We make welded undercarriages and sell them from a catalogue to builders of drill rigs, platforms and small carriers. They ask for a hydraulic rubber-track undercarriage, supplied as a right and a left side unit, to go under their own frames.

1. Volume: 150 pairs a year.
2. A pair carries 3,500 kg moving and 4,000 kg standing.
3. It runs on the rubber track we stock as a spare: 300 mm wide, 86 links of 52.5 mm. The guides are 83 mm over, 34 mm apart and 22 mm high.
4. The customer welds two cross beams to each unit, 695 mm apart, from the inner side and over the top. The mounting area must be flat, weldable steel.
5. The machine supplies 35 L/min at 220 bar to each side, plus a 35 bar signal and a drain. Main connections are G1/2, the others G1/4. There is no electrical supply.
6. Loaded, it climbs a 60% slope at 1.8 km/h or more, and reaches 3 km/h on the level.
7. It holds itself on that slope when the oil supply stops.
8. Height is at most 550 mm. Nothing stands more than 10 mm outside the track's outer edge, or more than 260 mm inboard of the track's middle.
9. It works in mud and water up to the axles, from -20 to 50 °C.
10. Stones get carried into the track. The unit must give way to 60 mm of extra track path without damage, yet the track must not go slack at full pull in reverse.
11. On site, with hand tools, the user can take up 1% of track stretch and change the track.
12. We are a plate-cutting, welding and machining shop. We cut no gears, and our hoist lifts 500 kg, which must handle a complete unit.

# The design

**What the slope and the stones ask**

I allow 770 kg for the pair itself. Moving, that makes 4,270 kg.

- Slope: 4,270 × 9.81 × sin 31° = 21.6 kN, plus about 2.5 kN of rolling resistance. Each side pulls 12 kN.
- Standing: (4,000 + 770) × 9.81 / 2 = 23 kN a side. On a rock, one roller may take all of it.
- Sideways at the front wheel's rim: I assume 7 kN in steering and 12 kN against a kerb.
- Reverse: both runs of the track pull on the front wheel, so it sees twice the drive's pull.

**Main choices**

| Question | Chosen | Rejected, and why |
|---|---|---|
| Drive | Hydraulic motor and planetary gearbox inside the sprocket | Motor in the beam with a chain: at 150 mm radius the chain pulls 3,650 / 0.15 = 24 kN, in mud |
| Speeds | Two, by the 35 bar signal | One speed: 10.2 kW after losses gives 12.3 kN at 3 km/h, almost nothing to spare over 12 kN for steering |
| Sprocket | 25 teeth | 23 teeth: the guide tips pass only 6 mm from the drive's 304 mm flange. With 25 it is 23 mm |
| Beam | Flat-cut plates, welded and open below | Hollow section: the fork, windows and roller lobes would have to be cut in a finished tube |
| Roller bearings | Bronze bushes in oil | Ball bearings for a 62 mm housing: about 11 kN static each, against 11.5 kN on a rock |
| Track tension | Grease cylinder | Screw: its thread sits in mud inside the beam and turns under load |

**Wheels and track**

With 25 teeth the cord line has a radius of 25 × 52.5 / 2π = 208.9 mm. The unit is 500 mm high, with 1,601 mm between sprocket and idler.

Five bottom rollers stand 245 mm apart. That is 4⅔ links, so neighbouring rollers don't cross the gaps between guides together. A carrier roller holds up the top run.

**Pull, speed and brake**

I buy the final drive complete, since we cut no gears. Its 28 cm³ motor and 45.24:1 gearbox take 1.27 L a turn.

- Low gear: 3,550 N m / 0.209 m = 17 kN, against the 12 kN needed, at 160°/s or 2.1 km/h.
- High gear: 264°/s, or 3.46 km/h.
- Brake: 130 × 45.24 = 5,880 N m. A side needs 10.8 kN × 0.209 m = 2,260 N m on the slope. A spring applies it and oil pressure frees it.

The hub's two bearings straddle the track's middle. The drive bolts to a 25 mm motor plate, whose middle lies 92.5 mm inboard of the pull. At stall this gives 17.5 kN × 0.0925 m = 1.6 kN m (4.7 kN m when stones load the track to 51 kN), which the bulkhead and two 15 mm gussets take. The top plate backs one gusset through the bulkhead, and a stiffener the other.

With a 15 mm plate and 12 mm gussets, the gussets' weld toes would see an estimated 300 MPa each time stones pack the sprocket. The 25 mm plate is 308 mm high at the gussets' ends, and even alone it sees only 4,720,000 × 6 / (308 × 25²) + 51,000 / (308 × 25) = 154 MPa there. A weld toe of this kind stands 63 MPa two million times, and so 154 MPa 2,000,000 × (63 / 154)³ = 137,000 times. At ten stone loads an hour, that is 13,700 hours.

**A spring that yields to stones but not to the drive**

At stall a side pulls 3,650 / 0.2089 = 17.5 kN, so the idler sees 34.9 kN in reverse. The spring must be fitted tighter than that.

Wire of 26 mm, 130 mm outside and 9.5 coils give 436 N/mm. Fitted 81 mm short of its free length, it holds 35.3 kN. It yields a further 36 mm, up to 51 kN, and then a shoulder on the tie rod stops it. The idler's 36 mm frees 72 mm of track path.

Shear at the stop is 8 × 51,000 × 104 / (π × 26³) = 770 MPa. The spring must therefore be shot-peened and preset, or it would settle and lose its preload.

The grease piston is 50 mm across and sees 51,000 / 1,963 = 26 MPa, or 260 bar. It can follow a stretched track 30 mm forward, and let the idler back 60 mm to change the track.

**The beam and its fork**

The beam is 200 mm wide, with 6 mm walls and a 5 mm top. Thin plate, braced by diaphragms, saves weight. Diaphragms at 480 and 1,175 mm from the sprocket stand where the customer's cross beams go.

The idler needs an open front, so the beam ends in a fork that side loads spread apart. A horseshoe plate round the top slot, a U-shaped plate under the lower rails and a doubler on each wall stiffen it.

The horseshoe plate is 20 mm thick. With 8 mm, a kerb strike would bring the root of the top slot to an estimated 345 MPa, close to the steel's 355 MPa yield. The thicker plate raises the section modulus of one fork leg, at the slot's edge, from 16,600 to 21,600 mm³. That leaves 345 × 16,600 / 21,600 = 265 MPa.

The U-shaped plate's slot is narrower, so its edge lies further from the leg's neutral axis. There the modulus is only 14,900 mm³, and 345 × 16,600 / 14,900 = 384 MPa is over yield. This plate must grow from 8 to 16 mm, which gives 20,500 mm³ and 279 MPa. It can only grow downward, to 2 mm from the fifth roller's flange, so its slot must also start 10 mm further back. The model still has 8 mm.

**Keeping mud out of the axles**

Every roller and idler turns on two bushes on a fixed shaft, in oil, behind metal face seals. On a rock a roller bush sees 11,500 / (32 × 50.7) = 7 MPa. Slotted saddles inside the walls carry the bottom rollers' shafts, so the M16 end bolts don't carry the weight.

**Pieces and processes**

| Pieces | Material | Process, and what it asks |
|---|---|---|
| Beam plates, covers | S355 | Laser-cut, flat profiles; only the motor guard is rolled |
| Motor plate | S355, 25 mm | Laser-cut, then face and seat milled in one holding |
| Bottom rollers | C45 | Drop-forged at 1,500 a year, turned, treads hardened |
| Carrier rollers | C45 | Turned from bar |
| Shafts, axles, tie rods | 42CrMo4 | Turned; journals hardened and ground |
| Bushes | Phosphor bronze | Turned from cast tube |
| Sprocket, idler | 42CrMo4 | Sand-cast, the idler with 5° of draft; sprocket teeth stay as cast |
| Recoil spring | Spring steel | Hot-coiled, ground, shot-peened, preset |
| Grease cylinder, piston rod | C45 | Turned and ground; rod chromed |
| Track, final drive, seals, hose fittings | As sold | Bought |

**Hoses**

Four hoses run from the valve block to capped unions in the bulkhead, and none crosses a moving joint. The main pair loops round the block at about 95 mm radius, because that hose bends to 90 mm. A bolted cover closes the guard round them.

**Assembly and service**

1. Weld the beam round dummy shafts and a dummy yoke, with the motor plate bolted to a thick dummy flange. Paint it.
2. Build rollers and idler with their seals, fill them with oil, and bolt in the rollers.
3. Compress the spring in a guarded press and shim it if it is weak; fit and pin its nut. Join the idler and slide the whole in from the front.
4. Bolt on the drive and sprocket, and connect the hoses.
5. Lever the track on with the idler back, then pump grease until it is taut.

The user reaches the grease nipple through a two-bolt cover in the outer wall.

**Check against the brief**

| Need | Verdict |
|---|---|
| 1 Volume | Met: flat-cut plates, castings, forgings and turned parts suit 150 pairs |
| 2 Load | Roller shafts met by calculation: 156 MPa with a whole side on one roller, against 750 MPa yield if the 42CrMo4 is bought quenched and tempered. Fork missed by calculation: 384 MPa in a kerb strike, against 355, until its lower plate is thicker. It, the saddle welds and the beam are to be tested |
| 3 Track | Met: pitch and link count as stocked; rims and flanges, at most 28 mm wide, run in the 34 mm between the guides |
| 4 Cross beams | Met: flat inner wall and top, backed at 695 mm spacing; the paint there is ground off before welding |
| 5 Supply | Met: the drive is rated for 220 bar, and each side has two G1/2 and two G1/4 unions and no electrics |
| 6 Slope and speed | Met by calculation: 17 kN against 12; 2.1 and 3.46 km/h |
| 7 Holding | Met: 2.6 times the load |
| 8 Size | Met: 500 mm high, flush with the track outside, 234 mm inboard over the cover bolts |
| 9 Mud and temperature | To be tested |
| 10 Stones, reverse | Path met by calculation: 72 mm. Reverse to be tested: 35.3 kN against 34.9 is a smaller margin than a spring's tolerance. Weld toes at the gussets last 137,000 stone loads by calculation; the buyer must say what life is needed, and they are to be tested |
| 11 Stretch and change | Stretch met: 2 × 30 / 4,515 = 1.3%. Track change to be tested |
| 12 Hoist | Met by estimate: 335 to 385 kg a unit |

Points still open, with two spots that must pass a load test:

- The preload exceeds the reverse pull by only 1%, and that pull rests on my estimate of the drive's losses. So each spring's force is checked in the press against twice the drive's measured stall pull, and one that falls short gets a shim at its seat, 1 mm for every 436 N.
- A kerb strike brings the root of the top slot to 265 MPa and the lower slot's edge to 384 MPa, but both stresses and the 12 kN behind them are estimates. The fork needs the thicker lower plate, and then a load test.
- The gussets' weld toes are sized by a plain plate sum, and I assume the ten stone loads an hour. They need a test under repeated load.
- With all the grease let out, the idler meets the fifth roller after 14 mm of recoil. That position is for changing the track, not for driving, and the user's manual must say so.

The fork and the drive's mounting hold up the unit's release until they pass, because if either fails on a slope, that side can lose its brake. The model that follows shows no shims, as they are cut to suit each spring.

design.py (build123d, millimetres) builds the pieces and their assembly, and ends with product, the parts list, where each made piece names the folder of its shop programs. Its other words: bodies: what moves as one, the first standing still; joins: how the copies of a body hold; joints: a tree, each at 0 in the pose drawn; stops: copies that meet at the end of a range; couples: gears, screws, belts and cables; rolls: how it runs on the floor; springs: their two ends; cables: drawn only; order: each copy with the way it comes from, and how far; show: about six seconds of the product at work; along: threaded on before the wire is fixed; part_of: the larger machine; carries: the load of its use; yearly: how many are made in a year; spec: the ratings, loads, sizes and flows of such a product; drives: what moves each axis; tools: tool points with their payload. Part 1 of 3:

FILE: design.py
"""Rubber-track undercarriage: a right and a left side unit, each with a hydraulic final drive, five bottom rollers
a carrier roller and a sprung, grease-tensioned idler. x across, y from sprocket to idler, z up.
Within a unit, "along" counts from the sprocket's axis and "out" from the track's middle toward the hub's side."""

import math

from build123d import *


# ---- Track 300 x 52.5 x 86; depths count inward from the tread
TRACK_W, LINK, LINKS, SPROCKET_TEETH = 300, 52.5, 86, 25
AXIS_Z = 250  # sprocket and idler; half the track's height
PITCH_R = SPROCKET_TEETH * LINK / (2 * math.pi)  # the cords' line
CENTRES = (LINKS - SPROCKET_TEETH) * LINK / 2
TREAD_DEPTH, INSIDE_DEPTH, GUIDE_DEPTH = 23, 53, 75
EDGE_DEPTHS, CROWN_HALF = (30, 51), 100  # the body thins from CROWN_HALF to its edge
BLOCK_PLAN = [(0, 136), (38, 136), (64, 64), (63, 28), (6, 28), (3, 56), (18, 68)]  # a block's top: along, across
BLOCK_MIDDLE, BLOCK_START, BLOCK_STRETCH = 32, -25, 1.15  # blocks stretch round the wheels
BLOCK_DRAFT, BLOCK_END_DRAFT, BLOCK_ROOT = 25, 21, 35
RIB_START, RIB_PITCH, RIBS, END_RIBS, RIB_GROOVE_W, RIB_GROOVE_DEPTH = 37, 10, 10, 4, 3, 1.5
GUIDE_GAP, OVER_GUIDES, GUIDE_FOOT_L, GUIDE_TOP_L, GUIDE_TOP = 34, 83, 44, 38, (20, 36)
SEAT_D, SEAT_NECK, SKIN_DEPTH = 20, 14, 27  # the sprocket bears on the seats; a skin closes the pockets between them
SEAT_R = AXIS_Z - INSIDE_DEPTH + SEAT_D / 2
FLEX_GROOVE, FLEX_GROOVE_OUT = (12, 6, 64), 82  # inside, between the bars
SKIN_MARK, SKIN_MARK_DEPTH, SKIN_RIB_W = (20, 24), 1.5, 2  # outside, over each pocket: a sunk panel with crossed ribs
BAR_W, BAR_HALF = 32, 118
CORD_T, CORD_BAND = 3, (26, 108)

# ---- Where the two units stand; the buyer's frame sets the gauge in use
UNITS_APART, LEFT_AHEAD = 525, 40
SIDES = {"right": 1, "left": -1}

# ---- Beam
BEAM_HALF, BEAM_START, BEAM_END, BEAM_BOTTOM, DECK_Z = 100, 250, 1645, 100, 351
SIDE_T, TOP_T, TOP_INSET = 6, 5, 3
BEAM_INSIDE = BEAM_HALF - SIDE_T
BEAM_TOP = DECK_Z - TOP_T
NOTCH_Z, NOSE_Z, LOBE_HALF, LOBE_ROOT_HALF, CORNER_R = 131, 152, 46, 66, 10
SLOT_START, SLOT_HALF, HORSESHOE_START, HORSESHOE_HALF, HORSESHOE_T = 1323, 55, 1268, 90, 20
CHEVRON_AT, CHEVRON_PLATE, CHEVRON_T, CHEVRON_R = (1457, 254), (320, 144), 6, 25
CHEVRONS, CHEVRON_PITCH, CHEVRON_W, CHEVRON_SWEEP, CHEVRON_HALF = 4, 68, 26, 58, 56
ACCESS_AT, ACCESS_COVER, ACCESS_R, ACCESS_BOLT = (752, 248), 166, 25, 58
WINDOW, WINDOW_R, WINDOW_BAY = 110, 30, 44
ACCESS_BOLTS = [(way * ACCESS_BOLT, way * ACCESS_BOLT) for way in (-1, 1)]
COVER_T = 3
EAR_T, EAR_HALF, EAR_FOOT_Z, EAR_CHEEK_Z, EAR_ROOT_HALF, EAR_R = 8, 70, 335, 382, 46, 35
STRIP_T, MUD_WINDOW = 6, (64, 150)  # beside and under the carrier roller
BULKHEAD_T, BULKHEAD_OUT, BULKHEAD_HALF, BULKHEAD_R = 15, 106, 144, 20
BULKHEAD_AT = BEAM_START - BULKHEAD_T
GUIDE_NOTCH = (96, 32)  # in the bulkhead's lower edge: the guides of a slack track pass through it
MOTOR_PLATE_AT, MOTOR_PLATE_T, MOTOR_PLATE_R, SPOT_FACE_D, SPOT_FACE_DEPTH = -105, 25, 169, 266, 1
MOTOR_FACE = MOTOR_PLATE_AT + MOTOR_PLATE_T - SPOT_FACE_DEPTH
DRAINS, DRAIN_D, DRAIN_R = 4, 6.6, 147  # they also hold the motor plate on the mill
GUARD_EDGE, GUARD_R, GUARD_T, GUARD_END_HALF = -220, 162, 3, 136
GUARD_W = MOTOR_PLATE_AT - GUARD_EDGE
GUARD_LEAN = math.degrees(math.asin(GUARD_R / math.hypot(BULKHEAD_AT, GUARD_END_HALF)) - math.atan2(GUARD_END_HALF, BULKHEAD_AT))
GUARD_LEG = math.sqrt(BULKHEAD_AT**2 + GUARD_END_HALF**2 - GUARD_R**2)
LUG_T, LUG_W, LUG_REACH, LUG_LEG_AT, LUG_ANGLE = 12, 30, 22, 180, 199
PAD_D, PAD_T = 26, 8  # behind the side plate, to give the cover bolts 1.3 d of thread
RAIL_W, RAIL_T, RAIL_L, SLIDE_PLAY = 22, 10, 245, 1.5  # the yoke has that play to each rail and each wall
DIAPHRAGM_AT, DIAPHRAGM_T, DIAPHRAGM_BOTTOM, DIAPHRAGM_PLAY = (480, 975, 1175), 5, 172, 4  # the host's cross beams meet the first and the last
FORK_T, FORK_SLOT_START, FORK_SLOT_HALF, FORK_TAPER_AT = 8, 1265, 42, 1400
FORK_AT = DIAPHRAGM_AT[-1] + DIAPHRAGM_T
SADDLE_T, SADDLE_W, SADDLE_UP, SADDLE_DOWN, SADDLE_PLAY, SADDLE_MOUTH = 8, 52, 28, 16, 0.6, 4
REACTION_T, REACTION_BOTTOM = 12, 205
REACTION_RIB, REACTION_RIB_Z = (170, 50, 45), 28  # foot, crest and depth; above and below the rod's tail
STIFFENER_T, STIFFENER_DEPTH, STIFFENER_Z = 8, 45, 196  # across the beam, on the bulkhead
GUSSET_W, GUSSET_L, GUSSET_TOE, GUSSET_T = 60, 95, 10, 15
GUSSET_Z = (350, STIFFENER_Z)  # the top plate backs one through the bulkhead, and the stiffener the other
M10_CLEAR, M12_CLEAR, M16_CLEAR, COVER_HOLE = 11, 13.5, 17.5, 12

# ---- Fits
PRESS, RUNNING, END_PLAY, SEAL_GAP, OIL_FILM = 0.05, 0.08, 0.3, 1, 0.04
JOURNAL_PLAY, OIL_GROOVE = 0.1, (3, 1)  # pressing closes a bush by 0.04, which leaves 0.06 to run in
LEAD_IN, EDGE_BREAK = 1, 0.5

# ---- Bottom rollers and carrier roller
ROLLERS, ROLLER_START, ROLLER_PITCH, ROLLER_Z = 5, 320, 245, 125
ROLLER_AT = [ROLLER_START + k * ROLLER_PITCH for k in range(ROLLERS)]
CARRIER_AT, CARRIER_Z = 772, 390
ROLLER_D = 2 * (ROLLER_Z - GUIDE_DEPTH)
CARRIER_D = 2 * (2 * AXIS_Z - GUIDE_DEPTH - CARRIER_Z)
TREAD_HALF, FLANGE_D, FLANGE_ROOT_HALF, FLANGE_TIP_HALF = 38, 124, 14, 10
ROLLER_HUB_D, ROLLER_BORE, SHAFT_D, SHAFT_SEAT_D, SHAFT_FLATS = 70, 38, 32, 28, 24
OIL_ROOM, CARRIER_OIL_ROOM = (70, 42), (54, 66)  # diameter and length, between the bushes
SADDLE_INSIDE = BEAM_INSIDE - SADDLE_T
ROLLER_SEAL = (45, 58, 62)  # face seal: bore, outside, housing
SEAL_DEPTH, SEAL_CORNER_R, COLLAR_FLOOR, COLLAR_SHY = 10, 1, 13, 0.5
SEAL_HALF = SEAL_DEPTH + SEAL_GAP / 2
HOUSING_RAMP, HOUSING_RAMP_L, HOUSING_LIP, HOUSING_LIP_AT = 10, 7.5, 0.4, (8.5, 9)  # the housing of a toric face seal, type DO
TORIC_CORD, TORIC_ROOM, TORIC_AT, RING_RAMP, SEAL_BACK = 6.5, 5.4, 4.5, 15, (1, 8.2)  # heights count from the housing's floor
COLLAR_L = SEAL_DEPTH + COLLAR_FLOOR
SHAFT_SEAT_L = COLLAR_FLOOR + COLLAR_SHY
HUB_SHORT = COLLAR_SHY + COLLAR_L + SEAL_GAP  # from a saddle or an ear to the roller's end
BUSH_L, BUSH_HEAD_D, BUSH_HEAD_L = 30, 43, 2 * SEAL_HALF - END_PLAY
PLUG_D, PLUG_L, PLUG_SUNK, ROLLER_PLUG_R = 8, 8, 0.5, 24  # oil plug DIN 906 M8 x 1
SHAFT_THREAD_L, SHAFT_HOLE_L = 26, 34  # M16

# ---- Idler and yoke
IDLER_R, IDLER_SHOULDER_R = AXIS_Z - INSIDE_DEPTH, AXIS_Z - GUIDE_DEPTH
IDLER_RIM_HALF, IDLER_TIP_HALF, IDLER_SHOULDER_HALF, IDLER_BAND_T = 14, 11, 36, 9
IDLER_WEB_T, IDLER_ROOT_T, IDLER_HUB_D, IDLER_BORE, IDLER_FILLET, CAST_DRAFT = 8, 20, 84, 42, 8, 5  # the web thickens toward the hub
IDLER_HOLES, IDLER_HOLE_D, IDLER_HOLE_R = 6, 70, 118
IDLER_SEAL = (55, 70, 74)  # face seal: bore, outside, housing
AXLE_D, AXLE_SEAT_D, AXLE_END_D, AXLE_HALF = 35, 32, 30, BEAM_INSIDE - SLIDE_PLAY
IDLER_BUSH_HEAD_D, IDLER_COLLAR_D, IDLER_PLUG_R = 52, 82, 30
ARM_T, ARM_H, ARM_NOSE, ARM_L, ARM_WINDOW, ARM_CHAMFER = 20, 86, 35, 270, (204, 60), 8
ARM_RELIEF, ARM_LEAD_IN = 4, 6  # one clears the rails' fillet welds, the other leads the arm in between the rails
RAIL_Z = ARM_H / 2 + SLIDE_PLAY + RAIL_T / 2
ARM_INSIDE = AXLE_HALF - ARM_T
ARM_OUT = AXLE_HALF - ARM_T / 2
IDLER_HUB_HALF = ARM_INSIDE - COLLAR_L - SEAL_GAP
ORING_BORE, ORING_CORD, ORING_GROOVE_D, ORING_GROOVE_W = 27, 2.5, 28, 3.3
ORING_OUT = ARM_INSIDE - COLLAR_FLOOR / 2
AXLE_PIN = (8, 60, 1.5)  # spring pin ISO 8752: diameter, length, wall
YOKE_T, YOKE_BOSS_D, YOKE_SCREW_Z, YOKE_THREAD_L, YOKE_HOLE_L = 20, 122, 24, 22, 28

# ---- Tensioner, all of it
ADJUST, RECOIL = 60, 36  # a packed sprocket asks 35; with all grease let out, the fifth roller stops the idler after 14 of its recoil
RAISED = 15  # above the idler's axis, so that the spring clears the fork plate
TENSIONER_Z = AXIS_Z + RAISED
SPRING_D, SPRING_WIRE, SPRING_COILS, SPRING_L, SPRING_FREE = 130, 26, 9.5, 375, 456  # 35.3 kN as fitted, over the 34.9 of stalling in reverse; 51 kN and 1550 J at the stop
SPRING_RATE = 81500 * SPRING_WIRE**4 / (8 * (SPRING_D - SPRING_WIRE)**3 * SPRING_COILS)
SEAT_T, SEAT_PLAY = 15, 0.5
CYLINDER_D, CYLINDER_BARREL_L, CYLINDER_L, PILOT_D, PILOT_L, SLEEVE_D, NOSE_D, NOSE_L = 85, 25, 215, 76, 30, 64, 40, 35
ROD_D, ROD_L, BORE_L, ROD_PLAY, ROD_BEVEL = 50, 155, 158, 0.1, 4
WIPER_D, WIPER_L, CUP_D, CUP_H, CUP_GROOVE_W, CUP_AT = 60, 7, 60, 7, 8, 13
TAIL_D, TAIL_L, TAIL_FLATS, TAIL_TIP_D, TAIL_CONE_L, PASSAGE_D, VENT_D = 36, 52, 28, 22, 14, 8, 4
TAIL_PIN, TAIL_PIN_UP = (4, 40, 0.8), 8.5  # spring pin ISO 8752, beside the passage
TAIL_PIN_AT = -REACTION_T - TAIL_PIN[0] / 2 - EDGE_BREAK
VALVE_D, VALVE_THREAD_L, VALVE_PORT_L, VALVE_STAND, VALVE_HEX, VALVE_HEX_H = 14, 18, 26, 2, 19, 12
NIPPLE_THREAD_L, NIPPLE_BODY, NIPPLE_HEAD_Z = 5.5, 14, 9
ROD_HOLLOW_D, ROD_HOLLOW_L = 25, 135  # the passage is stepped, to keep both drills short
TAIL_PLAY, VENT_AT = 1.5, VALVE_PORT_L - TAIL_L - VENT_D
TIE_RELIEF = (16.4, 6)
TIE_D, TIE_BODY_D, TIE_STUD_L, TIE_THREAD_L, TIE_FLATS, TIE_FLATS_L, TIE_FLATS_R = 20, 30, 28, 34, 24, 20, 7
NOSE_THREAD_L, NOSE_HOLE_L = 32, 42
SPACER_L, SPACER_SPIGOT_D, SPACER_SPIGOT_L, SPACER_BORE = 20, 32, 10, 20.5
YOKE_BORE, YOKE_SEAT_DEPTH = 21, SPACER_SPIGOT_L + EDGE_BREAK  # the nut's washer lies on full plate
NUT_AF, NUT_H, NUT_FULL_H, NUT_SLOT, NUT_PIN = 30, 22, 16, 4.5, (4, 30, 0.8)  # castle nut DIN 935 M20
WASHERS = {10: (10.5, 20, 2), 16: (17, 30, 3), 20: (21, 37, 3)}  # ISO 7089: bore, outside, thickness
LOCK_WASHERS = {10: (18.1, 3.5, 2.2), 16: (27.4, 5, 3.5)}  # DIN 127 B: outside, width, thickness
YOKE_AT = CENTRES - ARM_L - YOKE_T
SPRING_AT = YOKE_AT - SPRING_L
CYLINDER_AT = SPRING_AT - SEAT_T - CYLINDER_BARREL_L
ROD_AT = CYLINDER_AT - ADJUST
TIE_AT = CYLINDER_AT + CYLINDER_L
NUT_AT = YOKE_AT + YOKE_T + WASHERS[TIE_D][2]
NUT_PIN_AT = NUT_AT + NUT_FULL_H + NUT_SLOT / 2
TIE_BODY_L = YOKE_AT - SPACER_L - RECOIL - TIE_AT
TIE_L = NUT_AT + NUT_H + 3 - TIE_AT

# ---- Final drive and sprocket; lengths count outward from the track's middle
HUB_D, HUB_END, HUB_COVER_T, COVER_SCREW_R, COVER_SCREWS, OIL_PLUG_R, OIL_PLUG_D = 252, 150, 10, 119, 12, 88, 26
COVER_SCREW_L, COVER_SCREW_SUNK, OIL_PLUG_T = 16, 6.5, 3
FLANGE_SCREWS, FRAME_SPIGOT_D, FRAME_CIRCLE_D, SPROCKET_PILOT_D, SPROCKET_CIRCLE_D = 12, 200, 236, 256, 282
HUB_FLANGE_D, HUB_FLANGE_T, CASE_FLANGE_D, CASE_FLANGE_T, PILOT_PLAY = 304, 18, 260, 18, 0.2
SPROCKET_TIP_R, SPROCKET_W, SPROCKET_WEB_T, SPROCKET_WEB_R, SPROCKET_RIM_R = 219, 24, 10, 174, 184
SPROCKET_FLANK, SPROCKET_PLAY, TOOTH_TIP_R = 28, 1, 4  # the teeth are left as cast
MODULE, SUN_TEETH, PLANET_TEETH, PLANETS, BACKLASH = 2.5, 15, 36, 3, 0.3
RING_TEETH = SUN_TEETH + 2 * PLANET_TEETH
PLANET_R = MODULE * (SUN_TEETH + PLANET_TEETH) / 2
STAGE = RING_TEETH / SUN_TEETH
CARRIER_RATIO, MOTOR_RATIO = -STAGE, 1 - (1 + STAGE) ** 2  # turns for one of the hub
OUTPUT_PLANET_RATIO = RING_TEETH / PLANET_TEETH
INPUT_PLANET_RATIO = OUTPUT_PLANET_RATIO * (1 + STAGE)
DRIVE_SEAL, DRIVE_SEAL_AT = (206, 226, 232), -44
SPINDLE_D, SPINDLE_END, CHAMBER_D, CHAMBER_END, HUB_BORE = 180, 56, 160, 40, 225
BEARING_W, BEARING_AT, BALL_D, BALLS, RING_NUT_T = 22, (-30, 16), 13, 30, 12
HUB_CLIP, HUB_CLIP_GAP = (215, 231, 5), 30  # bore, outside, thickness; both bearings go in from the motor's end, and the clips part them
OUTPUT_STAGE, INPUT_STAGE, PIN_D, NEEDLE_D, RETAINER_T, CARRIER_T = (56.5, 40), (112.5, 20), 36, 46, 4, 10  # start, width
MOTOR_SHAFT_D, SUN_SHAFT_D, SHAFT_BEARING, SHAFT_SEAL_W = 25, 22, (42, 9), 7
SPLINES, SPLINE_D, SPLINE_DEPTH = 14, 20, 1.25  # DIN 5480
BARREL_D, BARREL_AT, BARREL_L, PISTONS, PISTON_D, PISTON_R, PISTON_L = 86, -90, 62, 9, 15, 29, 46  # 28 cm3
KNUCKLE_D, KNUCKLE_HIGH, PISTON_NECK, SLIPPER_D, SLIPPER_CUP_D, SLIPPER_T, BALL_GUIDE_D = 11, 10, (6, 12), 19, 14, 3, 38
PIVOT_D, PIVOT_AT, VALVE_PEG_D, VALVE_PEG_AT, BEARING_PROUD = 14, (-11, 36), 5, -36, 2
SWASH_TILT, SWASH_HIGH_TILT, SWASH_AT, SWASH_BACK, SWASH_D, KIDNEY_W = 17, 10.5, 0, 22, 96, 8  # low and high gear
SHIFT_D, SHIFT_L, SHIFT_AT, DRILLING_D, DRILLING_R = 22, 18, 36, 4, 85
BRAKE_AT, BRAKE_D, BRAKE_DISC_T, BRAKE_GAP, BRAKE_DISCS, BRAKE_PISTON_L = -72, 140, 2.5, 0.1, 2, 14
BRAKE_STEP_D, BRAKE_ROOM, BRAKE_CORD, BRAKE_GROOVE = 148, 2, 2, (1.6, 2.6)  # oil on the piston's step frees the brake
CASE_END = -95  # within the motor plate's bore
BLOCK, BLOCK_AT, BLOCK_FLANGE_D, BLOCK_FLANGE_T, SHUTTLE_L = (70, 96, 96), 23, 190, 10, 14  # valve block
HUB_TURN = 90 + 360 / SPROCKET_TEETH * (1 - (BLOCK_START + LINK / 2) / LINK)  # a tooth gap meets each seat

# ---- Oil lines
G12, G14 = (20.955, 1.814, 27, 12, 20), (13.157, 1.337, 19, 6, 13)  # ISO 228 thread, pitch, hexagon, bore, hose
BANJO = {G12: (35, 25, 14), G14: (24, 17, 12)}  # the eye's diameter and height; the bolt's length in the port, ISO 1179
BONDED_SEAL = {G12: (21.54, 28.58, 2.49), G14: (13.74, 20.57, 2.03)}  # bore, outside, thickness
PORT_AT, PORT_SPARE, PASSAGE_Z, MAIN_OUT, PILOT_OUT = {G12: 40, G14: 2}, 3, 24, -172, -132  # the ports lie on top of the valve block and under it
BANJO_WAY, UNION_AT = {G12: -1, G14: 1}, {G12: (-172, -100), G14: (-190, 22)}  # out and up for the upper port: a main hose leaves backward and loops round the block
HOSE_LOOP_R, HOSE_LOOP_SHIFT = 95, 14  # the main hoses, SAE 100R16 DN12, bend to 90; the small ones, EN 854 2TE DN6, to 40
CAP_THREAD_L, FITTING_HEX_H, FERRULE_L, UNION_L, UNION_NUT_H, CAP_L, UNION_PLAY = 12, 10, 32, 38, 8, 18, 1
BANJO_NECK, BANJO_PLAY, BOLT_COLLAR_T = 4, 0.3, 2


def half_section(points):
    """A profile of (radius, z) points, to revolve about z."""
    with BuildSketch(Plane.XZ) as profile:
        Polygon(*points, align=None)
    return profile.sketch


def mirrored(points):
    """A profile that is the same on both sides of z = 0, from its upper half."""
    return points + [(r, -z) for r, z in reversed(points)]


def polar(radius, degrees):
    return radius * math.cos(math.radians(degrees)), radius * math.sin(math.radians(degrees))


def drilled_hole(d, length):
    """The profile of a blind hole: its mouth at z = 0, the drill's point of 140 degrees toward -z."""
    return [(0, 0), (d / 2, 0), (d / 2, -length), (0, -length - d / 2 * math.tan(math.radians(20)))]


def tapped_hole(d, pitch, thread_l, hole_l):
    return [(0, 0), (d / 2, 0), (d / 2, -thread_l), ((d - pitch) / 2, -thread_l), *drilled_hole(d - pitch, hole_l)[2:]]


def rims(part, diameter, *heights):
    """The circular edges of that diameter, at those heights."""
    return [e for e in part.edges().filter_by(GeomType.CIRCLE) if abs(e.radius - diameter / 2) < 0.001 and any(abs(e.arc_center.Z - z) < 0.001 for z in heights)]


ON_FACE = (Align.CENTER, Align.CENTER, Align.MIN)
UNDER_FACE = (Align.CENTER, Align.CENTER, Align.MAX)


# ======== Track (bought): x along, y up from the sprocket's axis, z across
def on_track(s):
    """The frame at s along the cords' line, from the sprocket's top: x forward, y = 0 on the tread and negative inward.
    Also whether it lies round a wheel."""
    bend = math.pi * PITCH_R
    half, s = divmod(s % (LINKS * LINK), CENTRES + bend)
    place = Pos(min(s, CENTRES), 0) * Rot(0, 0, -math.degrees(max(s - CENTRES, 0) / PITCH_R)) * Pos(0, AXIS_Z)
    return (Pos(CENTRES, 0) * Rot(0, 0, 180) * place if half else place), s > CENTRES


BAR_PLACES = [on_track(BLOCK_START + (k + 0.5) * LINK)[0] for k in range(LINKS)]
POCKET_PLACES = [on_track(BLOCK_START + k * LINK)[0] for k in range(LINKS)]


def endless(section):
    """A section of (depth, across) points, run once round the track."""
    with BuildPart() as loop:
        for start in (Location(), Pos(CENTRES, 0) * Rot(0, 0, 180)):
            face = start * Face(Wire.make_polygon([(0, AXIS_Z - depth, across) for depth, across in section]))
            extrude(face, amount=CENTRES, dir=Plane(start).x_dir)
            revolve(face, Axis(start.position, (0, 0, 1)), 180)
    return loop.part


def frustum(top, foot):
    """The flat-sided solid between two outlines."""
    sides = [[top[k - 1], top[k], foot[k], foot[k - 1]] for k in range(len(top))]
    return Solid(Shell([Face(Wire.make_polygon(corners)) for corners in (top, foot, *sides)]))


def block_outline(depth, stretch, row):
    """A tread block's outline at that depth, with the grooves of its ribbed end."""
    plan = [Vector((along - BLOCK_MIDDLE) * stretch, across) for along, across in BLOCK_PLAN]
    normals = [(b - a).normalized().rotate(Axis.Z, 90) for a, b in zip(plan, plan[1:] + plan[:1])]
    grown = [depth * math.tan(math.radians(BLOCK_DRAFT if k else BLOCK_END_DRAFT)) for k in range(len(plan))]
    corners = []
    for k, corner in enumerate(plan):
        m, n, p, q = normals[k - 1], normals[k], grown[k - 1], grown[k]
        corners.append(corner + Vector(p * n.Y - q * m.Y, q * m.X - p * n.X) / m.cross(n).Z)
    ribs = [corners[0] + (corners[1] - corners[0]) * (k + 1) / (END_RIBS + 1) + Vector(step * RIB_GROOVE_W / 2, (abs(step) - 1) * RIB_GROOVE_DEPTH)
            for k in range(END_RIBS) for step in (-1, 0, 1)]
    return [(p.X, -depth, row * p.Y) for p in [corners[0], *ribs, *corners[1:]]]


def core_bar():  # forged: two wings, two horns and the sprocket's seat
    wing, horn = AXIS_Z - PITCH_R + CORD_T / 3, GUIDE_DEPTH - 2
    with BuildPart() as bar:
        with BuildSketch(Plane.ZY):
            Polygon((GUIDE_GAP / 2 + 2, -wing), (GUIDE_GAP / 2 + 2, -INSIDE_DEPTH - 4), (GUIDE_TOP[0] + 2, -horn), (GUIDE_TOP[1] - 2, -horn),
                    (OVER_GUIDES / 2 - 2, 2 - INSIDE_DEPTH), (BAR_HALF, -wing - 4), (BAR_HALF, -wing), align=None)
        extrude(amount=BAR_W / 2, both=True)
        mirror(about=Plane.XY)
        with Locations((0, SEAT_R - AXIS_Z)):
            Cylinder(SEAT_D / 2, GUIDE_GAP + 12)
    return bar.solid()


def make_track_core():  # a bar a link, bonded to two bands of steel cord that are wound without a joint
    bar = core_bar()
    with BuildPart() as core:
        with BuildSketch(Plane.XY.offset(CORD_BAND[0]), Plane.XY.offset(-CORD_BAND[1])), Locations((CENTRES / 2, 0)):
            SlotCenterToCenter(CENTRES, 2 * PITCH_R + CORD_T)
            SlotCenterToCenter(CENTRES, 2 * PITCH_R - CORD_T, mode=Mode.SUBTRACT)
        extrude(amount=CORD_BAND[1] - CORD_BAND[0])
        add([place * bar for place in BAR_PLACES])
    return core.part


def tread_blocks():
    """Two staggered rows of blocks, trimmed to the ribbed tread. Those that lie alike are shaped once."""
    grooves = [((1 - abs(step)) * RIB_GROOVE_DEPTH, RIB_START + k * RIB_PITCH + step * RIB_GROOVE_W / 2) for k in range(RIBS) for step in (-1, 0, 1)]
    tread = endless(mirrored(grooves + [(0, TRACK_W), (INSIDE_DEPTH, TRACK_W)]))
    shaped, blocks = {}, []
    for k in range(LINKS):
        s, row = BLOCK_START + BLOCK_MIDDLE + k * LINK, (-1) ** k
        (place, bent), behind, ahead = on_track(s), on_track(s - BLOCK_MIDDLE - 5)[1], on_track(s + BLOCK_MIDDLE + 5)[1]
        kind = (row, bent) if behind == ahead else k
        if kind not in shaped:
            with BuildPart() as block:
                add(place * frustum(*[block_outline(depth, BLOCK_STRETCH if bent else 1, row) for depth in (-2, BLOCK_ROOT)]))
                add(tread, mode=Mode.INTERSECT)
            shaped[kind] = place.inverse() * block.solid()
        blocks.append(place * shaped[kind])
    return blocks


def make_track():
    with BuildPart() as link:  # two guides, and the neck between them that backs the seat
        for row in (1, -1):
            add(frustum(*[[(along * length / 2, -depth, row * span[k]) for along, k in ((-1, 0), (1, 0), (1, 1), (-1, 1))] for length, depth, span in
                          ((GUIDE_TOP_L, GUIDE_DEPTH, GUIDE_TOP), (GUIDE_FOOT_L, INSIDE_DEPTH - 2, (GUIDE_GAP / 2 - 0.5, OVER_GUIDES / 2)))]))
        with BuildSketch(), Locations((0, SEAT_R - AXIS_Z)):
            Rectangle(SEAT_NECK, AXIS_Z - SEAT_R - SKIN_DEPTH + 1, align=(Align.CENTER, Align.MIN))
        extrude(amount=GUIDE_GAP / 2, both=True)
    with BuildPart() as hollows:
        with Locations(*[(0, -INSIDE_DEPTH, row * FLEX_GROOVE_OUT) for row in (1, -1)]):
            Box(*FLEX_GROOVE)
        with BuildSketch(Plane.XZ.offset(TREAD_DEPTH)):
            Rectangle(*SKIN_MARK)
            for way in (1, -1):
                Rectangle(sum(SKIN_MARK), SKIN_RIB_W, rotation=way * math.degrees(math.atan2(SKIN_MARK[1], SKIN_MARK[0])), mode=Mode.SUBTRACT)
        extrude(amount=SKIN_MARK_DEPTH, both=True)
    with BuildPart() as track:
        add(endless(mirrored([(TREAD_DEPTH, CROWN_HALF), (EDGE_DEPTHS[0], TRACK_W / 2), (EDGE_DEPTHS[1], TRACK_W / 2), (INSIDE_DEPTH, BAR_HALF + 8),
                              (INSIDE_DEPTH, GUIDE_GAP / 2), (SKIN_DEPTH, GUIDE_GAP / 2)])))
        add([place * solid for place in BAR_PLACES for solid in link.solids()])
        add(make_track_core(), mode=Mode.SUBTRACT)
        add([place * hollow for place in POCKET_PLACES for hollow in hollows.solids()], mode=Mode.SUBTRACT)
        add(tread_blocks())
    return track.part


# ======== Beam: plates lie in x, y and are cut square through z
def side_outline():
    lobes = [(at + along, z) for at in ROLLER_AT for along, z in
             ((-LOBE_ROOT_HALF, NOTCH_Z), (-LOBE_HALF, BEAM_BOTTOM), (LOBE_HALF, BEAM_BOTTOM), (LOBE_ROOT_HALF, NOTCH_Z))]
    with BuildSketch() as outline:
        Polygon((BEAM_START, BEAM_BOTTOM), *lobes[2:], (BEAM_END, NOSE_Z), (BEAM_END, BEAM_TOP), (BEAM_START, BEAM_TOP), align=None)
        fillet([v for v in outline.vertices() if v.X > BEAM_START], CORNER_R)
        with Locations(*[(at, ROLLER_Z) for at in ROLLER_AT]):
            Circle(M16_CLEAR / 2, mode=Mode.SUBTRACT)
    return outline.sketch


def make_inner_side_plate():
    with BuildPart() as plate:
        extrude(side_outline(), amount=SIDE_T)
    return plate.part


def make_outer_side_plate():
    with BuildPart() as plate:
        extrude(side_outline(), amount=SIDE_T)
        with BuildSketch() as openings:
            with Locations(ACCESS_AT):
                RectangleRounded(WINDOW, WINDOW, WINDOW_R)  # reaches the grease valve
            with Locations((ROD_AT - REACTION_T, TENSIONER_Z)):  # a punch reaches the rod's pin through this bay
                RectangleRounded(WINDOW / 2, WINDOW_BAY, CORNER_R, align=(Align.MAX, Align.CENTER))
            bay_sides = openings.edges().filter_by(Axis.X).sort_by_distance((ROD_AT, TENSIONER_Z))[:2]
            fillet([side.vertices().sort_by(Axis.X)[0] for side in bay_sides], CORNER_R / 2)
            with Locations(ACCESS_AT), Locations(*ACCESS_BOLTS):
                Circle(10 / 2)  # M10
        extrude(amount=SIDE_T, mode=Mode.SUBTRACT)
    return plate.part


def open_slot(start, half, end):
    """Round at start, cut square at end."""
    with BuildSketch() as slot, Locations((start + half, 0)):
        Circle(half)
        Rectangle(end - start - half, 2 * half, align=(Align.MIN, Align.CENTER))
    return slot.sketch


def make_top_plate():
    with BuildPart() as plate:
        with BuildSketch():
            with Locations((BEAM_START, 0)):
                Rectangle(BEAM_END - CORNER_R - BEAM_START, 2 * (BEAM_HALF - TOP_INSET), align=(Align.MIN, Align.CENTER))
            add(open_slot(SLOT_START, SLOT_HALF, BEAM_END), mode=Mode.SUBTRACT)
            with Locations((CARRIER_AT, 0)):
                RectangleRounded(*MUD_WINDOW, CORNER_R, mode=Mode.SUBTRACT)
        extrude(amount=TOP_T)
    return plate.part


def make_horseshoe_plate():
    with BuildPart() as plate:
        with BuildSketch() as outline:
            add(open_slot(HORSESHOE_START, HORSESHOE_HALF, BEAM_END - CORNER_R))
            add(open_slot(SLOT_START, SLOT_HALF, BEAM_END), mode=Mode.SUBTRACT)
            fillet(outline.vertices().group_by(Axis.X)[-1], CORNER_R)
        extrude(amount=HORSESHOE_T)
    return plate.part


def make_chevron_plate():
    back, front = -CHEVRON_SWEEP / 2, CHEVRON_SWEEP / 2
    edge = [(back, -CHEVRON_HALF), (front, 0), (back, CHEVRON_HALF)]
    with BuildPart() as plate:
        with BuildSketch():
            RectangleRounded(*CHEVRON_PLATE, CHEVRON_R)
            with GridLocations(CHEVRON_PITCH, 0, CHEVRONS, 1):
                Polygon(*[(x + CHEVRON_W / 2, y) for x, y in edge], *[(x - CHEVRON_W / 2, y) for x, y in reversed(edge)], align=None, mode=Mode.SUBTRACT)
        extrude(amount=CHEVRON_T)
    return plate.part


def make_carrier_ear():
    foot, cheek = EAR_FOOT_Z - CARRIER_Z, EAR_CHEEK_Z - CARRIER_Z
    touch = math.degrees(math.atan2(cheek, EAR_ROOT_HALF) + math.acos(EAR_R / math.hypot(cheek, EAR_ROOT_HALF)))
    half = [(EAR_HALF, foot), (EAR_HALF, cheek), (EAR_ROOT_HALF, cheek), polar(EAR_R, touch)]
    with BuildPart() as ear:
        with BuildSketch() as outline:
            Polygon(*half, *[(-x, y) for x, y in reversed(half)], align=None)
            Circle(EAR_R)
            fillet([v for v in outline.vertices() if v.Y < 0], EAR_T / 2)
            Circle(M16_CLEAR / 2, mode=Mode.SUBTRACT)
        extrude(amount=EAR_T)
    return ear.part


def make_cross_strip():
    with BuildPart() as strip:
        with BuildSketch():
            Rectangle(2 * BEAM_HALF, EAR_CHEEK_Z - DECK_Z, align=(Align.CENTER, Align.MIN))
        extrude(amount=STRIP_T)
    return strip.part


OIL_LINES = [(size, out, up) for size, out in ((G12, MAIN_OUT), (G14, PILOT_OUT)) for up in (1, -1)]


def make_bulkhead():
    inboard = GUARD_EDGE - COVER_T
    with BuildPart() as plate:
        with BuildSketch() as outline:
            with Locations((inboard, 0)):
                Rectangle(BULKHEAD_OUT - inboard, 2 * BULKHEAD_HALF, align=(Align.MIN, Align.CENTER))
            fillet(outline.vertices().group_by(Axis.X)[-1].sort_by(Axis.Y)[-1], BULKHEAD_R)
            with Locations((0, -BULKHEAD_HALF)):
                RectangleRounded(GUIDE_NOTCH[0], 2 * GUIDE_NOTCH[1], CORNER_R, mode=Mode.SUBTRACT)
            for size, (out, up) in UNION_AT.items():  # for the unions
                with Locations((out, up), (out, -up)):
                    Circle(round(size[0] + UNION_PLAY) / 2, mode=Mode.SUBTRACT)
        extrude(amount=BULKHEAD_T)
    return plate.part


def d_outline(radius, end):
    """Round about the sprocket's axis, and narrowing toward the bulkhead."""
    lean, touch = math.radians(GUARD_LEAN), polar(radius, 90 - GUARD_LEAN)
    half = (radius - end * math.sin(lean)) / math.cos(lean)
    with BuildSketch() as outline:
        with BuildLine():
            ThreePointArc(touch, (-radius, 0), (touch[0], -touch[1]))
            Polyline((touch[0], -touch[1]), (end, -half), (end, half), touch)
        make_face()
    return outline.sketch


def make_motor_plate():
    with BuildPart() as plate:
        extrude(d_outline(MOTOR_PLATE_R, BULKHEAD_AT), amount=MOTOR_PLATE_T, dir=(0, 0, 1))
        with Locations((0, 0, MOTOR_PLATE_T)):  # takes the final drive's spigot and flange
            CounterBoreHole(FRAME_SPIGOT_D / 2, SPOT_FACE_D / 2, SPOT_FACE_DEPTH)
        chamfer(rims(plate, FRAME_SPIGOT_D, MOTOR_PLATE_T - SPOT_FACE_DEPTH), LEAD_IN)
        with PolarLocations(FRAME_CIRCLE_D / 2, FLANGE_SCREWS):
            Hole(M12_CLEAR / 2)
        with PolarLocations(DRAIN_R, DRAINS):
            Hole(DRAIN_D / 2)
    return plate.part


def make_motor_guard():
    with BuildPart() as guard:
        with BuildSketch():
            with BuildLine():
                outer, inner = [CenterArc((0, 0), r, 90 - GUARD_LEAN, 180 + 2 * GUARD_LEAN) for r in (GUARD_R, GUARD_R - GUARD_T)]
                for end, lean in ((0, -GUARD_LEAN), (1, GUARD_LEAN)):
                    leg = Vector(polar(GUARD_LEG, lean))
                    Polyline(outer @ end, outer @ end + leg, inner @ end + leg, inner @ end)
            make_face()
        extrude(amount=GUARD_W)
    return guard.part


GUARD_INSIDE = GUARD_R - GUARD_T
LUG_PLACES = [*[Rot(0, 0, up * (90 - GUARD_LEAN)) * Pos(GUARD_INSIDE - LUG_REACH, -up * LUG_LEG_AT) for up in (1, -1)],
              Rot(0, 0, LUG_ANGLE) * Pos(math.sqrt(GUARD_INSIDE**2 - LUG_W**2 / 4) - LUG_REACH, 0)]


def make_guard_lug():
    with BuildPart() as lug:
        with BuildSketch():
            add(open_slot(-LUG_W / 2, LUG_W / 2, LUG_REACH))
            Circle(10 / 2, mode=Mode.SUBTRACT)  # M10
        extrude(amount=LUG_T)
    return lug.part


def make_motor_cover():
    with BuildPart() as cover:
        extrude(d_outline(GUARD_R, BULKHEAD_AT - 1), amount=COVER_T, dir=(0, 0, 1))
        with Locations(*LUG_PLACES):
            Hole(COVER_HOLE / 2)
    return cover.part


def make_access_cover():
    with BuildPart() as cover:
        with BuildSketch():
            RectangleRounded(ACCESS_COVER, ACCESS_COVER, ACCESS_R)
            with Locations(*ACCESS_BOLTS):
                Circle(COVER_HOLE / 2, mode=Mode.SUBTRACT)
        extrude(amount=COVER_T)
    return cover.part


def make_reaction_plate():
    with BuildPart() as plate:
        with BuildSketch() as outline:
            with Locations((0, REACTION_BOTTOM - TENSIONER_Z)):
                Rectangle(2 * BEAM_INSIDE, BEAM_TOP - REACTION_BOTTOM, align=(Align.CENTER, Align.MIN))
            chamfer(outline.vertices().group_by(Axis.Y)[-1], CORNER_R)  # clears the top plate's welds
        extrude(amount=REACTION_T)
        with BuildSketch():  # the flats keep the piston rod from turning with its valve
            Circle((TAIL_D + TAIL_PLAY) / 2)
            Rectangle(TAIL_FLATS + TAIL_PLAY, 2 * TAIL_D, mode=Mode.INTERSECT)
        extrude(amount=REACTION_T, mode=Mode.SUBTRACT)
    return plate.part


def make_reaction_rib():
    foot, crest, depth = REACTION_RIB
    with BuildPart() as rib:
        with BuildSketch():
            Polygon((0, foot / 2), (-GUSSET_TOE, foot / 2), (-depth, crest / 2), (-depth, -crest / 2), (-GUSSET_TOE, -foot / 2), (0, -foot / 2), align=None)
        extrude(amount=STIFFENER_T)
    return rib.part


def make_diaphragm():  # braces the walls against the rollers' side thrust, and guides the spring on its way in
    with BuildPart() as plate:
        with BuildSketch() as outline:
            with Locations((0, DIAPHRAGM_BOTTOM - TENSIONER_Z)):
                Rectangle(2 * BEAM_INSIDE, BEAM_TOP - DIAPHRAGM_BOTTOM, align=(Align.CENTER, Align.MIN))
            chamfer(outline.vertices().group_by(Axis.Y)[-1], CORNER_R)  # clears the top plate's welds
            Circle(SPRING_D / 2 + DIAPHRAGM_PLAY, mode=Mode.SUBTRACT)
        extrude(amount=DIAPHRAGM_T)
    return plate.part


def make_fork_plate():  # under the lower rails: it ties the walls and keeps the idler's fork from spreading
    half = [(FORK_AT, BEAM_INSIDE), (BEAM_END, BEAM_INSIDE), (BEAM_END, BEAM_INSIDE - RAIL_W - FORK_T), (FORK_TAPER_AT, FORK_SLOT_HALF)]
    with BuildPart() as plate:
        with BuildSketch():
            Polygon(*mirrored(half)[::-1], align=None)
            add(open_slot(FORK_SLOT_START, FORK_SLOT_HALF, FORK_TAPER_AT), mode=Mode.SUBTRACT)
        extrude(amount=FORK_T)
    return plate.part


def make_roller_saddle():  # it stands on the shaft's end, and its slot holds the shaft's flats
    slot = (SHAFT_FLATS + SADDLE_PLAY) / 2
    with BuildPart() as saddle:
        with BuildSketch() as outline:
            with Locations((0, -SADDLE_DOWN)):
                Rectangle(SADDLE_W, SADDLE_DOWN + SADDLE_UP, align=(Align.CENTER, Align.MIN))
            chamfer(outline.vertices().group_by(Axis.Y)[-1], CORNER_R)
        extrude(amount=SADDLE_T)
        with BuildSketch():
            with Locations((0, (PRESS - SADDLE_PLAY) / 2)):
                Circle((SHAFT_SEAT_D + SADDLE_PLAY) / 2)
            Rectangle(2 * slot, SADDLE_W, mode=Mode.INTERSECT)
            mouth = [(slot, 0), (slot, 2 * SADDLE_MOUTH - SADDLE_DOWN), (slot + SADDLE_MOUTH, -SADDLE_DOWN)]
            Polygon(*[(-x, y) for x, y in mouth], *reversed(mouth), align=None)
        extrude(amount=SADDLE_T, mode=Mode.SUBTRACT)
    return saddle.part


def make_stiffener():  # carries the track's pull from the bulkhead to the side plates
    with BuildPart() as stiffener:
        with BuildSketch():
            Rectangle(STIFFENER_DEPTH, 2 * BEAM_INSIDE, align=(Align.MIN, Align.CENTER))
        extrude(amount=STIFFENER_T)
    return stiffener.part


def make_motor_gusset():  # x lies along the motor plate, y along the bulkhead
    with BuildPart() as gusset:
        with BuildSketch() as outline:
            Polygon((0, 0), (GUSSET_L, 0), (GUSSET_L, GUSSET_TOE), (GUSSET_TOE, GUSSET_W), (0, GUSSET_W), align=None)
            chamfer(outline.vertices().sort_by_distance((0, 0, 0))[0], CORNER_R)  # clears the motor plate's weld
        extrude(amount=GUSSET_T)
    return gusset.part


def make_cover_pad():
    return ring(10, PAD_D, PAD_T)  # M10


def make_guide_rail():
    with BuildPart() as rail:
        Box(RAIL_L, RAIL_W, RAIL_T)
    return rail.part


# ======== Rollers and idler: z is the axis, with 0 in the track's middle
def ramp_r(housing, z=0):
    """The radius of a face seal's housing, so far above its floor."""
    return housing / 2 - (HOUSING_RAMP_L - z) * math.tan(math.radians(HOUSING_RAMP))


def seal_housing(housing, floor, way=1):
    """From the floor to the mouth: the ramp on which the toric rolls, the lip that keeps it in, and a lead-in."""
    lip = housing / 2 - HOUSING_LIP
    return [(r, floor + way * z) for r, z in ((ramp_r(housing), 0), (housing / 2, HOUSING_RAMP_L), *[(lip, z) for z in HOUSING_LIP_AT], (lip + EDGE_BREAK, SEAL_DEPTH))]


def wheel_bore(half, bore, housing):
    """The bush seat and the seal's housing, from the middle to one end."""
    floor = half - SEAL_DEPTH
    return [(bore / 2, floor - LEAD_IN), (bore / 2 + LEAD_IN, floor), *seal_housing(housing, floor)]


def housing_corners(wheel, half, housing):
    return rims(wheel, 2 * ramp_r(housing), half - SEAL_DEPTH, SEAL_DEPTH - half)


def make_bottom_roller():
    half = SADDLE_INSIDE - HUB_SHORT
    with BuildPart() as roller:
        revolve(half_section(mirrored([(FLANGE_D / 2, FLANGE_TIP_HALF), (ROLLER_D / 2, FLANGE_ROOT_HALF), (ROLLER_D / 2, TREAD_HALF - 2), (ROLLER_D / 2 - 2, TREAD_HALF),
                                       (ROLLER_HUB_D / 2 + 4, TREAD_HALF), (ROLLER_HUB_D / 2, TREAD_HALF + 4), (ROLLER_HUB_D / 2, half),
                                       *reversed(wheel_bore(half, ROLLER_BORE, ROLLER_SEAL[2]))])), Axis.Z)
        chamfer(rims(roller, ROLLER_HUB_D, half, -half), EDGE_BREAK)
        fillet(housing_corners(roller, half, ROLLER_SEAL[2]), SEAL_CORNER_R)
        fillet(rims(roller, FLANGE_D, FLANGE_TIP_HALF, -FLANGE_TIP_HALF) + rims(roller, ROLLER_D, FLANGE_ROOT_HALF, -FLANGE_ROOT_HALF), 2)
        Cylinder(OIL_ROOM[0] / 2, OIL_ROOM[1], mode=Mode.SUBTRACT)
    return roller.part


def make_carrier_roller():
    half = BEAM_HALF - HUB_SHORT
    with BuildPart() as roller:
        revolve(half_section(mirrored([(CARRIER_D / 2, half), *reversed(wheel_bore(half, ROLLER_BORE, ROLLER_SEAL[2]))])), Axis.Z)
        chamfer(rims(roller, CARRIER_D, half, -half), EDGE_BREAK)
        fillet(housing_corners(roller, half, ROLLER_SEAL[2]), SEAL_CORNER_R)
        Cylinder(CARRIER_OIL_ROOM[0] / 2, CARRIER_OIL_ROOM[1], mode=Mode.SUBTRACT)
    return roller.part


def roller_shaft(half, tail=0):
    """A tail at each end has two flats, and lies in a saddle."""
    with BuildPart() as shaft:
        Cylinder((SHAFT_D - JOURNAL_PLAY) / 2, 2 * (half - tail - SHAFT_SEAT_L))
        chamfer(shaft.edges().filter_by(GeomType.CIRCLE), EDGE_BREAK)
        Cylinder((SHAFT_SEAT_D + PRESS) / 2, 2 * half)
        for way in (1, -1):
            revolve(half_section([(r, way * (half + z)) for r, z in tapped_hole(16, 2, SHAFT_THREAD_L, SHAFT_HOLE_L)]), Axis.Z, mode=Mode.SUBTRACT)
        chamfer(rims(shaft, 16, half, -half) + rims(shaft, SHAFT_SEAT_D + PRESS, half, -half), EDGE_BREAK)
        if tail:
            with Locations((0, 0, half), (0, 0, -half)), GridLocations(SHAFT_FLATS + SHAFT_D, 0, 2, 1):
                Box(SHAFT_D, SHAFT_D, 2 * (tail + COLLAR_SHY), mode=Mode.SUBTRACT)
    return shaft.part


def make_roller_shaft():
    return roller_shaft(BEAM_INSIDE, SADDLE_T)


def make_carrier_shaft():
    return roller_shaft(BEAM_HALF)


def bush(bore, seat, head):
    """Its head stands on z = 0, reaches through the face seal and takes the thrust; the groove leads the oil along the journal."""
    with BuildPart() as sleeve:
        Cylinder(head / 2, BUSH_HEAD_L, align=ON_FACE)
        Cylinder((seat + PRESS) / 2, BUSH_L, align=UNDER_FACE)
        Hole(bore / 2)
        chamfer(rims(sleeve, seat + PRESS, -BUSH_L), LEAD_IN)
        chamfer(rims(sleeve, head, BUSH_HEAD_L) + rims(sleeve, bore, -BUSH_L, BUSH_HEAD_L), EDGE_BREAK)
        Box(bore / 2 + OIL_GROOVE[1], OIL_GROOVE[0], 2 * BUSH_L, align=(Align.MIN, Align.CENTER, Align.CENTER), mode=Mode.SUBTRACT)
    return sleeve.part


def make_roller_bush():
    return bush(SHAFT_D, ROLLER_BORE, BUSH_HEAD_D)


def make_idler_bush():
    return bush(AXLE_D, IDLER_BORE, IDLER_BUSH_HEAD_D)


def collar(outside, housing, bore, plug_r):
    """Its back lies on z = 0; the cup holds the fixed half of the face seal."""
    with BuildPart() as ring:
        revolve(half_section([(outside / 2, COLLAR_L), (outside / 2, 0), (bore / 2, 0), (bore / 2, COLLAR_FLOOR), *seal_housing(housing, COLLAR_FLOOR)]), Axis.Z)
        fillet(rims(ring, 2 * ramp_r(housing), COLLAR_FLOOR), SEAL_CORNER_R)
        chamfer(rims(ring, outside, 0), LEAD_IN)
        chamfer(rims(ring, bore, 0, COLLAR_FLOOR) + rims(ring, outside, COLLAR_L), EDGE_BREAK)
        with Locations((0, plug_r)):
            Hole(PLUG_D / 2)  # M8 x 1, to fill and vent the oil
    return ring.part


def make_roller_collar():
    return collar(ROLLER_HUB_D, ROLLER_SEAL[2], SHAFT_SEAT_D, ROLLER_PLUG_R)


def make_idler_collar():
    return collar(IDLER_COLLAR_D, IDLER_SEAL[2], AXLE_SEAT_D, IDLER_PLUG_R)


def seal_ring(bore, outside, housing):
    """A face seal has two of these, lapped, and pressed together by the torics that roll up their cones; the housing's floor is z = 0."""
    r, face = bore / 2, SEAL_HALF - OIL_FILM / 2
    cone = [(ramp_r(housing, TORIC_AT) - TORIC_ROOM + (z - TORIC_AT) * math.tan(math.radians(RING_RAMP)), z) for z in SEAL_BACK]
    with BuildPart() as lapped:
        revolve(half_section([(r, SEAL_BACK[0]), *cone, (outside / 2, SEAL_BACK[1]), (outside / 2, face), (r + 3, face), (r, face - 0.5)]), Axis.Z)
    return lapped.part


def seal_toric(bore, outside, housing):  # drawn at its free size; it stands clear of the floor
    with BuildPart() as toric, Locations((0, 0, TORIC_AT)):
        Torus(ramp_r(housing, TORIC_AT) - TORIC_ROOM / 2, TORIC_CORD / 2)
    return toric.part


def idler_outline(stock=0):
    """From the rim to the hub's end, with machining stock where it is asked for."""
    lean, band = math.tan(math.radians(CAST_DRAFT)), IDLER_SHOULDER_R - IDLER_BAND_T
    web, root = IDLER_WEB_T / 2, IDLER_ROOT_T / 2
    return [(IDLER_R + stock, IDLER_TIP_HALF + stock), (IDLER_SHOULDER_R + stock, IDLER_RIM_HALF + stock), (IDLER_SHOULDER_R + stock, IDLER_SHOULDER_HALF + stock),
            (band + stock * lean, IDLER_SHOULDER_HALF + stock), (band - (IDLER_SHOULDER_HALF - web) * lean, web),
            (IDLER_HUB_D / 2 + (IDLER_HUB_HALF - root) * lean, root), (IDLER_HUB_D / 2 - stock * lean, IDLER_HUB_HALF + stock)]


def web_corners(section):
    return [v for v in section.vertices() if any(abs(abs(v.Y) - t / 2) < 0.001 for t in (IDLER_WEB_T, IDLER_ROOT_T))]


def make_idler_wheel():
    with BuildPart() as wheel:
        with BuildSketch(Plane.XZ) as section:
            Polygon(*mirrored(idler_outline() + wheel_bore(IDLER_HUB_HALF, IDLER_BORE, IDLER_SEAL[2])[::-1]), align=None)
            fillet(web_corners(section), IDLER_FILLET)
            fillet([v for v in section.vertices() if v.X > IDLER_SHOULDER_R - 0.001], 2)
        revolve(axis=Axis.Z)
        fillet(housing_corners(wheel, IDLER_HUB_HALF, IDLER_SEAL[2]), SEAL_CORNER_R)
        with PolarLocations(IDLER_HOLE_R, IDLER_HOLES):
            Hole(IDLER_HOLE_D / 2)
    return wheel.part

def make_idler_axle():
    journal = ARM_INSIDE - COLLAR_FLOOR
    with BuildPart() as axle:
        for d, half in ((AXLE_D - JOURNAL_PLAY, journal), (AXLE_SEAT_D + PRESS, ARM_INSIDE), (AXLE_END_D - RUNNING, AXLE_HALF)):
            Cylinder(d / 2, 2 * half)
            chamfer(rims(axle, d, half, -half), EDGE_BREAK)
        with BuildSketch(Plane.XZ), Locations(*[(ORING_GROOVE_D / 2, way * ORING_OUT) for way in (1, -1)]):
            Rectangle(ORING_CORD, ORING_GROOVE_W, align=(Align.MIN, Align.CENTER))
        revolve(axis=Axis.Z, mode=Mode.SUBTRACT)
        with Locations(*[Location((0, 0, way * ARM_OUT), (90, 0, 0)) for way in (1, -1)]):
            Hole(AXLE_PIN[0] / 2)
    return axle.part


def make_yoke_arm():
    with BuildPart() as arm:
        with BuildSketch() as outline:
            with Locations((-ARM_L, 0)):
                Rectangle(ARM_L + ARM_NOSE, ARM_H, align=(Align.MIN, Align.CENTER))
            chamfer(outline.vertices().group_by(Axis.X)[-1], ARM_CHAMFER)
            chamfer(outline.vertices().group_by(Axis.X)[0], ARM_LEAD_IN)
            with Locations((-ARM_L / 2, 0)):
                SlotOverall(*ARM_WINDOW, mode=Mode.SUBTRACT)
            Circle(AXLE_END_D / 2, mode=Mode.SUBTRACT)
        extrude(amount=ARM_T)
        with BuildSketch(Plane.YZ), Locations(*[(up * ARM_H / 2, 0) for up in (1, -1)]):
            RegularPolygon(ARM_RELIEF, 4)
        extrude(amount=ARM_L, both=True, mode=Mode.SUBTRACT)
        chamfer(rims(arm, AXLE_END_D, ARM_T), EDGE_BREAK)
        with Locations(Location((0, 0, ARM_T / 2), (90, 0, 0))):
            Hole(AXLE_PIN[0] / 2)
        for up in (1, -1):  # M10, for the yoke plate
            mouth = Location((-ARM_L, up * YOKE_SCREW_Z, ARM_T / 2), (0, -90, 0))
            revolve(mouth * half_section(tapped_hole(10, 1.5, YOKE_THREAD_L, YOKE_HOLE_L)), Axis(mouth.position, (1, 0, 0)), mode=Mode.SUBTRACT)
    return arm.part


def make_yoke_plate():  # z points to the spring
    with BuildPart() as plate:
        with BuildSketch() as outline:
            with Locations((0, -RAISED)):
                Rectangle(2 * AXLE_HALF, ARM_H - 2 * ARM_LEAD_IN)
            Circle(YOKE_BOSS_D / 2)
            fillet(outline.vertices(), 1.5 * ARM_RELIEF)
        extrude(amount=YOKE_T)
        with Locations((0, 0, YOKE_T)):
            CounterBoreHole(YOKE_BORE / 2, SPACER_SPIGOT_D / 2, YOKE_SEAT_DEPTH)
        chamfer(rims(plate, SPACER_SPIGOT_D, YOKE_T), EDGE_BREAK)
        with Locations((0, -RAISED)), GridLocations(2 * ARM_OUT, 2 * YOKE_SCREW_Z, 2, 2):
            Hole(M10_CLEAR / 2)
    return plate.part


# ======== Tensioner: z points toward the idler
def make_grease_cylinder():
    pilot_end, nose = CYLINDER_BARREL_L + PILOT_L, CYLINDER_L - NOSE_L
    with BuildPart() as cylinder:
        revolve(half_section([(WIPER_D / 2, 0), (CYLINDER_D / 2, 0), (CYLINDER_D / 2, CYLINDER_BARREL_L), (PILOT_D / 2, CYLINDER_BARREL_L), (PILOT_D / 2, pilot_end),
                              (SLEEVE_D / 2, pilot_end + PILOT_D - SLEEVE_D), (SLEEVE_D / 2, nose - (SLEEVE_D - NOSE_D) / 2), (NOSE_D / 2, nose),
                              (NOSE_D / 2, CYLINDER_L), (0, CYLINDER_L), (0, BORE_L),
                              (ROD_D / 2, BORE_L), (ROD_D / 2, WIPER_L), (WIPER_D / 2, WIPER_L)]), Axis.Z)
        chamfer(rims(cylinder, CYLINDER_D, 0) + rims(cylinder, NOSE_D, CYLINDER_L), LEAD_IN)
        chamfer(rims(cylinder, WIPER_D, 0) + rims(cylinder, ROD_D, WIPER_L), EDGE_BREAK)
        with Locations((0, 0, CUP_AT)):
            Cylinder(CUP_D / 2, CUP_GROOVE_W, align=ON_FACE, mode=Mode.SUBTRACT)
        revolve(half_section([(r, CYLINDER_L + z) for r, z in tapped_hole(TIE_D, 2.5, NOSE_THREAD_L, NOSE_HOLE_L)]), Axis.Z, mode=Mode.SUBTRACT)
    return cylinder.part


def make_piston_rod():  # grease enters by the valve in its tail, and passes through it into the cylinder; the tail's cone finds the reaction plate's hole
    r = ROD_D / 2 - ROD_PLAY / 2
    with BuildPart() as rod:
        revolve(half_section([(0, -TAIL_L), (TAIL_TIP_D / 2, -TAIL_L), (TAIL_D / 2, TAIL_CONE_L - TAIL_L), (TAIL_D / 2, 0), (r, 0),
                              (r, ROD_L - ROD_BEVEL), (r - ROD_BEVEL * math.tan(math.radians(20)), ROD_L), (0, ROD_L)]), Axis.Z)
        chamfer(rims(rod, 2 * r, 0), EDGE_BREAK)
        Hole(PASSAGE_D / 2)
        revolve(half_section([(r, ROD_L + z) for r, z in drilled_hole(ROD_HOLLOW_D, ROD_HOLLOW_L)]), Axis.Z, mode=Mode.SUBTRACT)
        revolve(half_section([(r, -TAIL_L - z) for r, z in tapped_hole(VALVE_D, 1.5, VALVE_THREAD_L, VALVE_PORT_L)]), Axis.Z, mode=Mode.SUBTRACT)
        with Locations(*[(0, way * (TAIL_FLATS + TAIL_D) / 2) for way in (1, -1)]):
            Box(TAIL_D, TAIL_D, TAIL_L, align=UNDER_FACE, mode=Mode.SUBTRACT)
        with Locations(Location((TAIL_PIN_UP, 0, TAIL_PIN_AT), (90, 0, 0))):
            Hole(TAIL_PIN[0] / 2)
        with Locations(Location((0, 0, VENT_AT), (0, 90, 0))):  # grease escapes here when the valve is slackened
            Cylinder(VENT_D / 2, TAIL_D, align=UNDER_FACE, mode=Mode.SUBTRACT)
    return rod.part


def make_tie_rod():  # its front shoulder ends the recoil
    r, root = TIE_D / 2, TIE_RELIEF[0] / 2
    with BuildPart() as rod:
        revolve(half_section([(0, -TIE_STUD_L), (r, -TIE_STUD_L), (r, -TIE_RELIEF[1]), (root, -TIE_RELIEF[1]), (root, 0), (TIE_BODY_D / 2, 0),
                              (TIE_BODY_D / 2, TIE_BODY_L), (r, TIE_BODY_L), (r, TIE_L), (0, TIE_L)]), Axis.Z)
        chamfer(rims(rod, TIE_D, -TIE_STUD_L, TIE_L), 2 * LEAD_IN)
        with BuildSketch(Plane.YZ), Locations(*[(way * (TIE_FLATS / 2 + TIE_FLATS_R), TIE_BODY_L / 2) for way in (1, -1)]):
            SlotCenterToCenter(TIE_FLATS_L, 2 * TIE_FLATS_R, rotation=90)
        extrude(amount=TIE_BODY_D, both=True, mode=Mode.SUBTRACT)
        with Locations(Location((0, 0, NUT_PIN_AT - TIE_AT), (0, 90, 0))):
            Hole(NUT_PIN[0] / 2)
    return rod.part


def make_recoil_spacer():  # centres the spring and guides the tie rod
    with BuildPart() as spacer:
        Cylinder(PILOT_D / 2, SPACER_L, align=UNDER_FACE)
        Cylinder((SPACER_SPIGOT_D + PRESS) / 2, SPACER_SPIGOT_L, align=ON_FACE)
        Hole(SPACER_BORE / 2)
        chamfer(rims(spacer, PILOT_D, -SPACER_L), 3 * LEAD_IN)
        chamfer(rims(spacer, SPACER_SPIGOT_D + PRESS, SPACER_SPIGOT_L) + rims(spacer, SPACER_BORE, -SPACER_L), LEAD_IN)
    return spacer.part


def ring(bore, outside, length):
    with BuildPart() as part:
        Cylinder(outside / 2, length, align=ON_FACE)
        Hole(bore / 2)
    return part.part


def make_spring_seat():
    return ring(PILOT_D + SEAT_PLAY, YOKE_BOSS_D, SEAT_T)
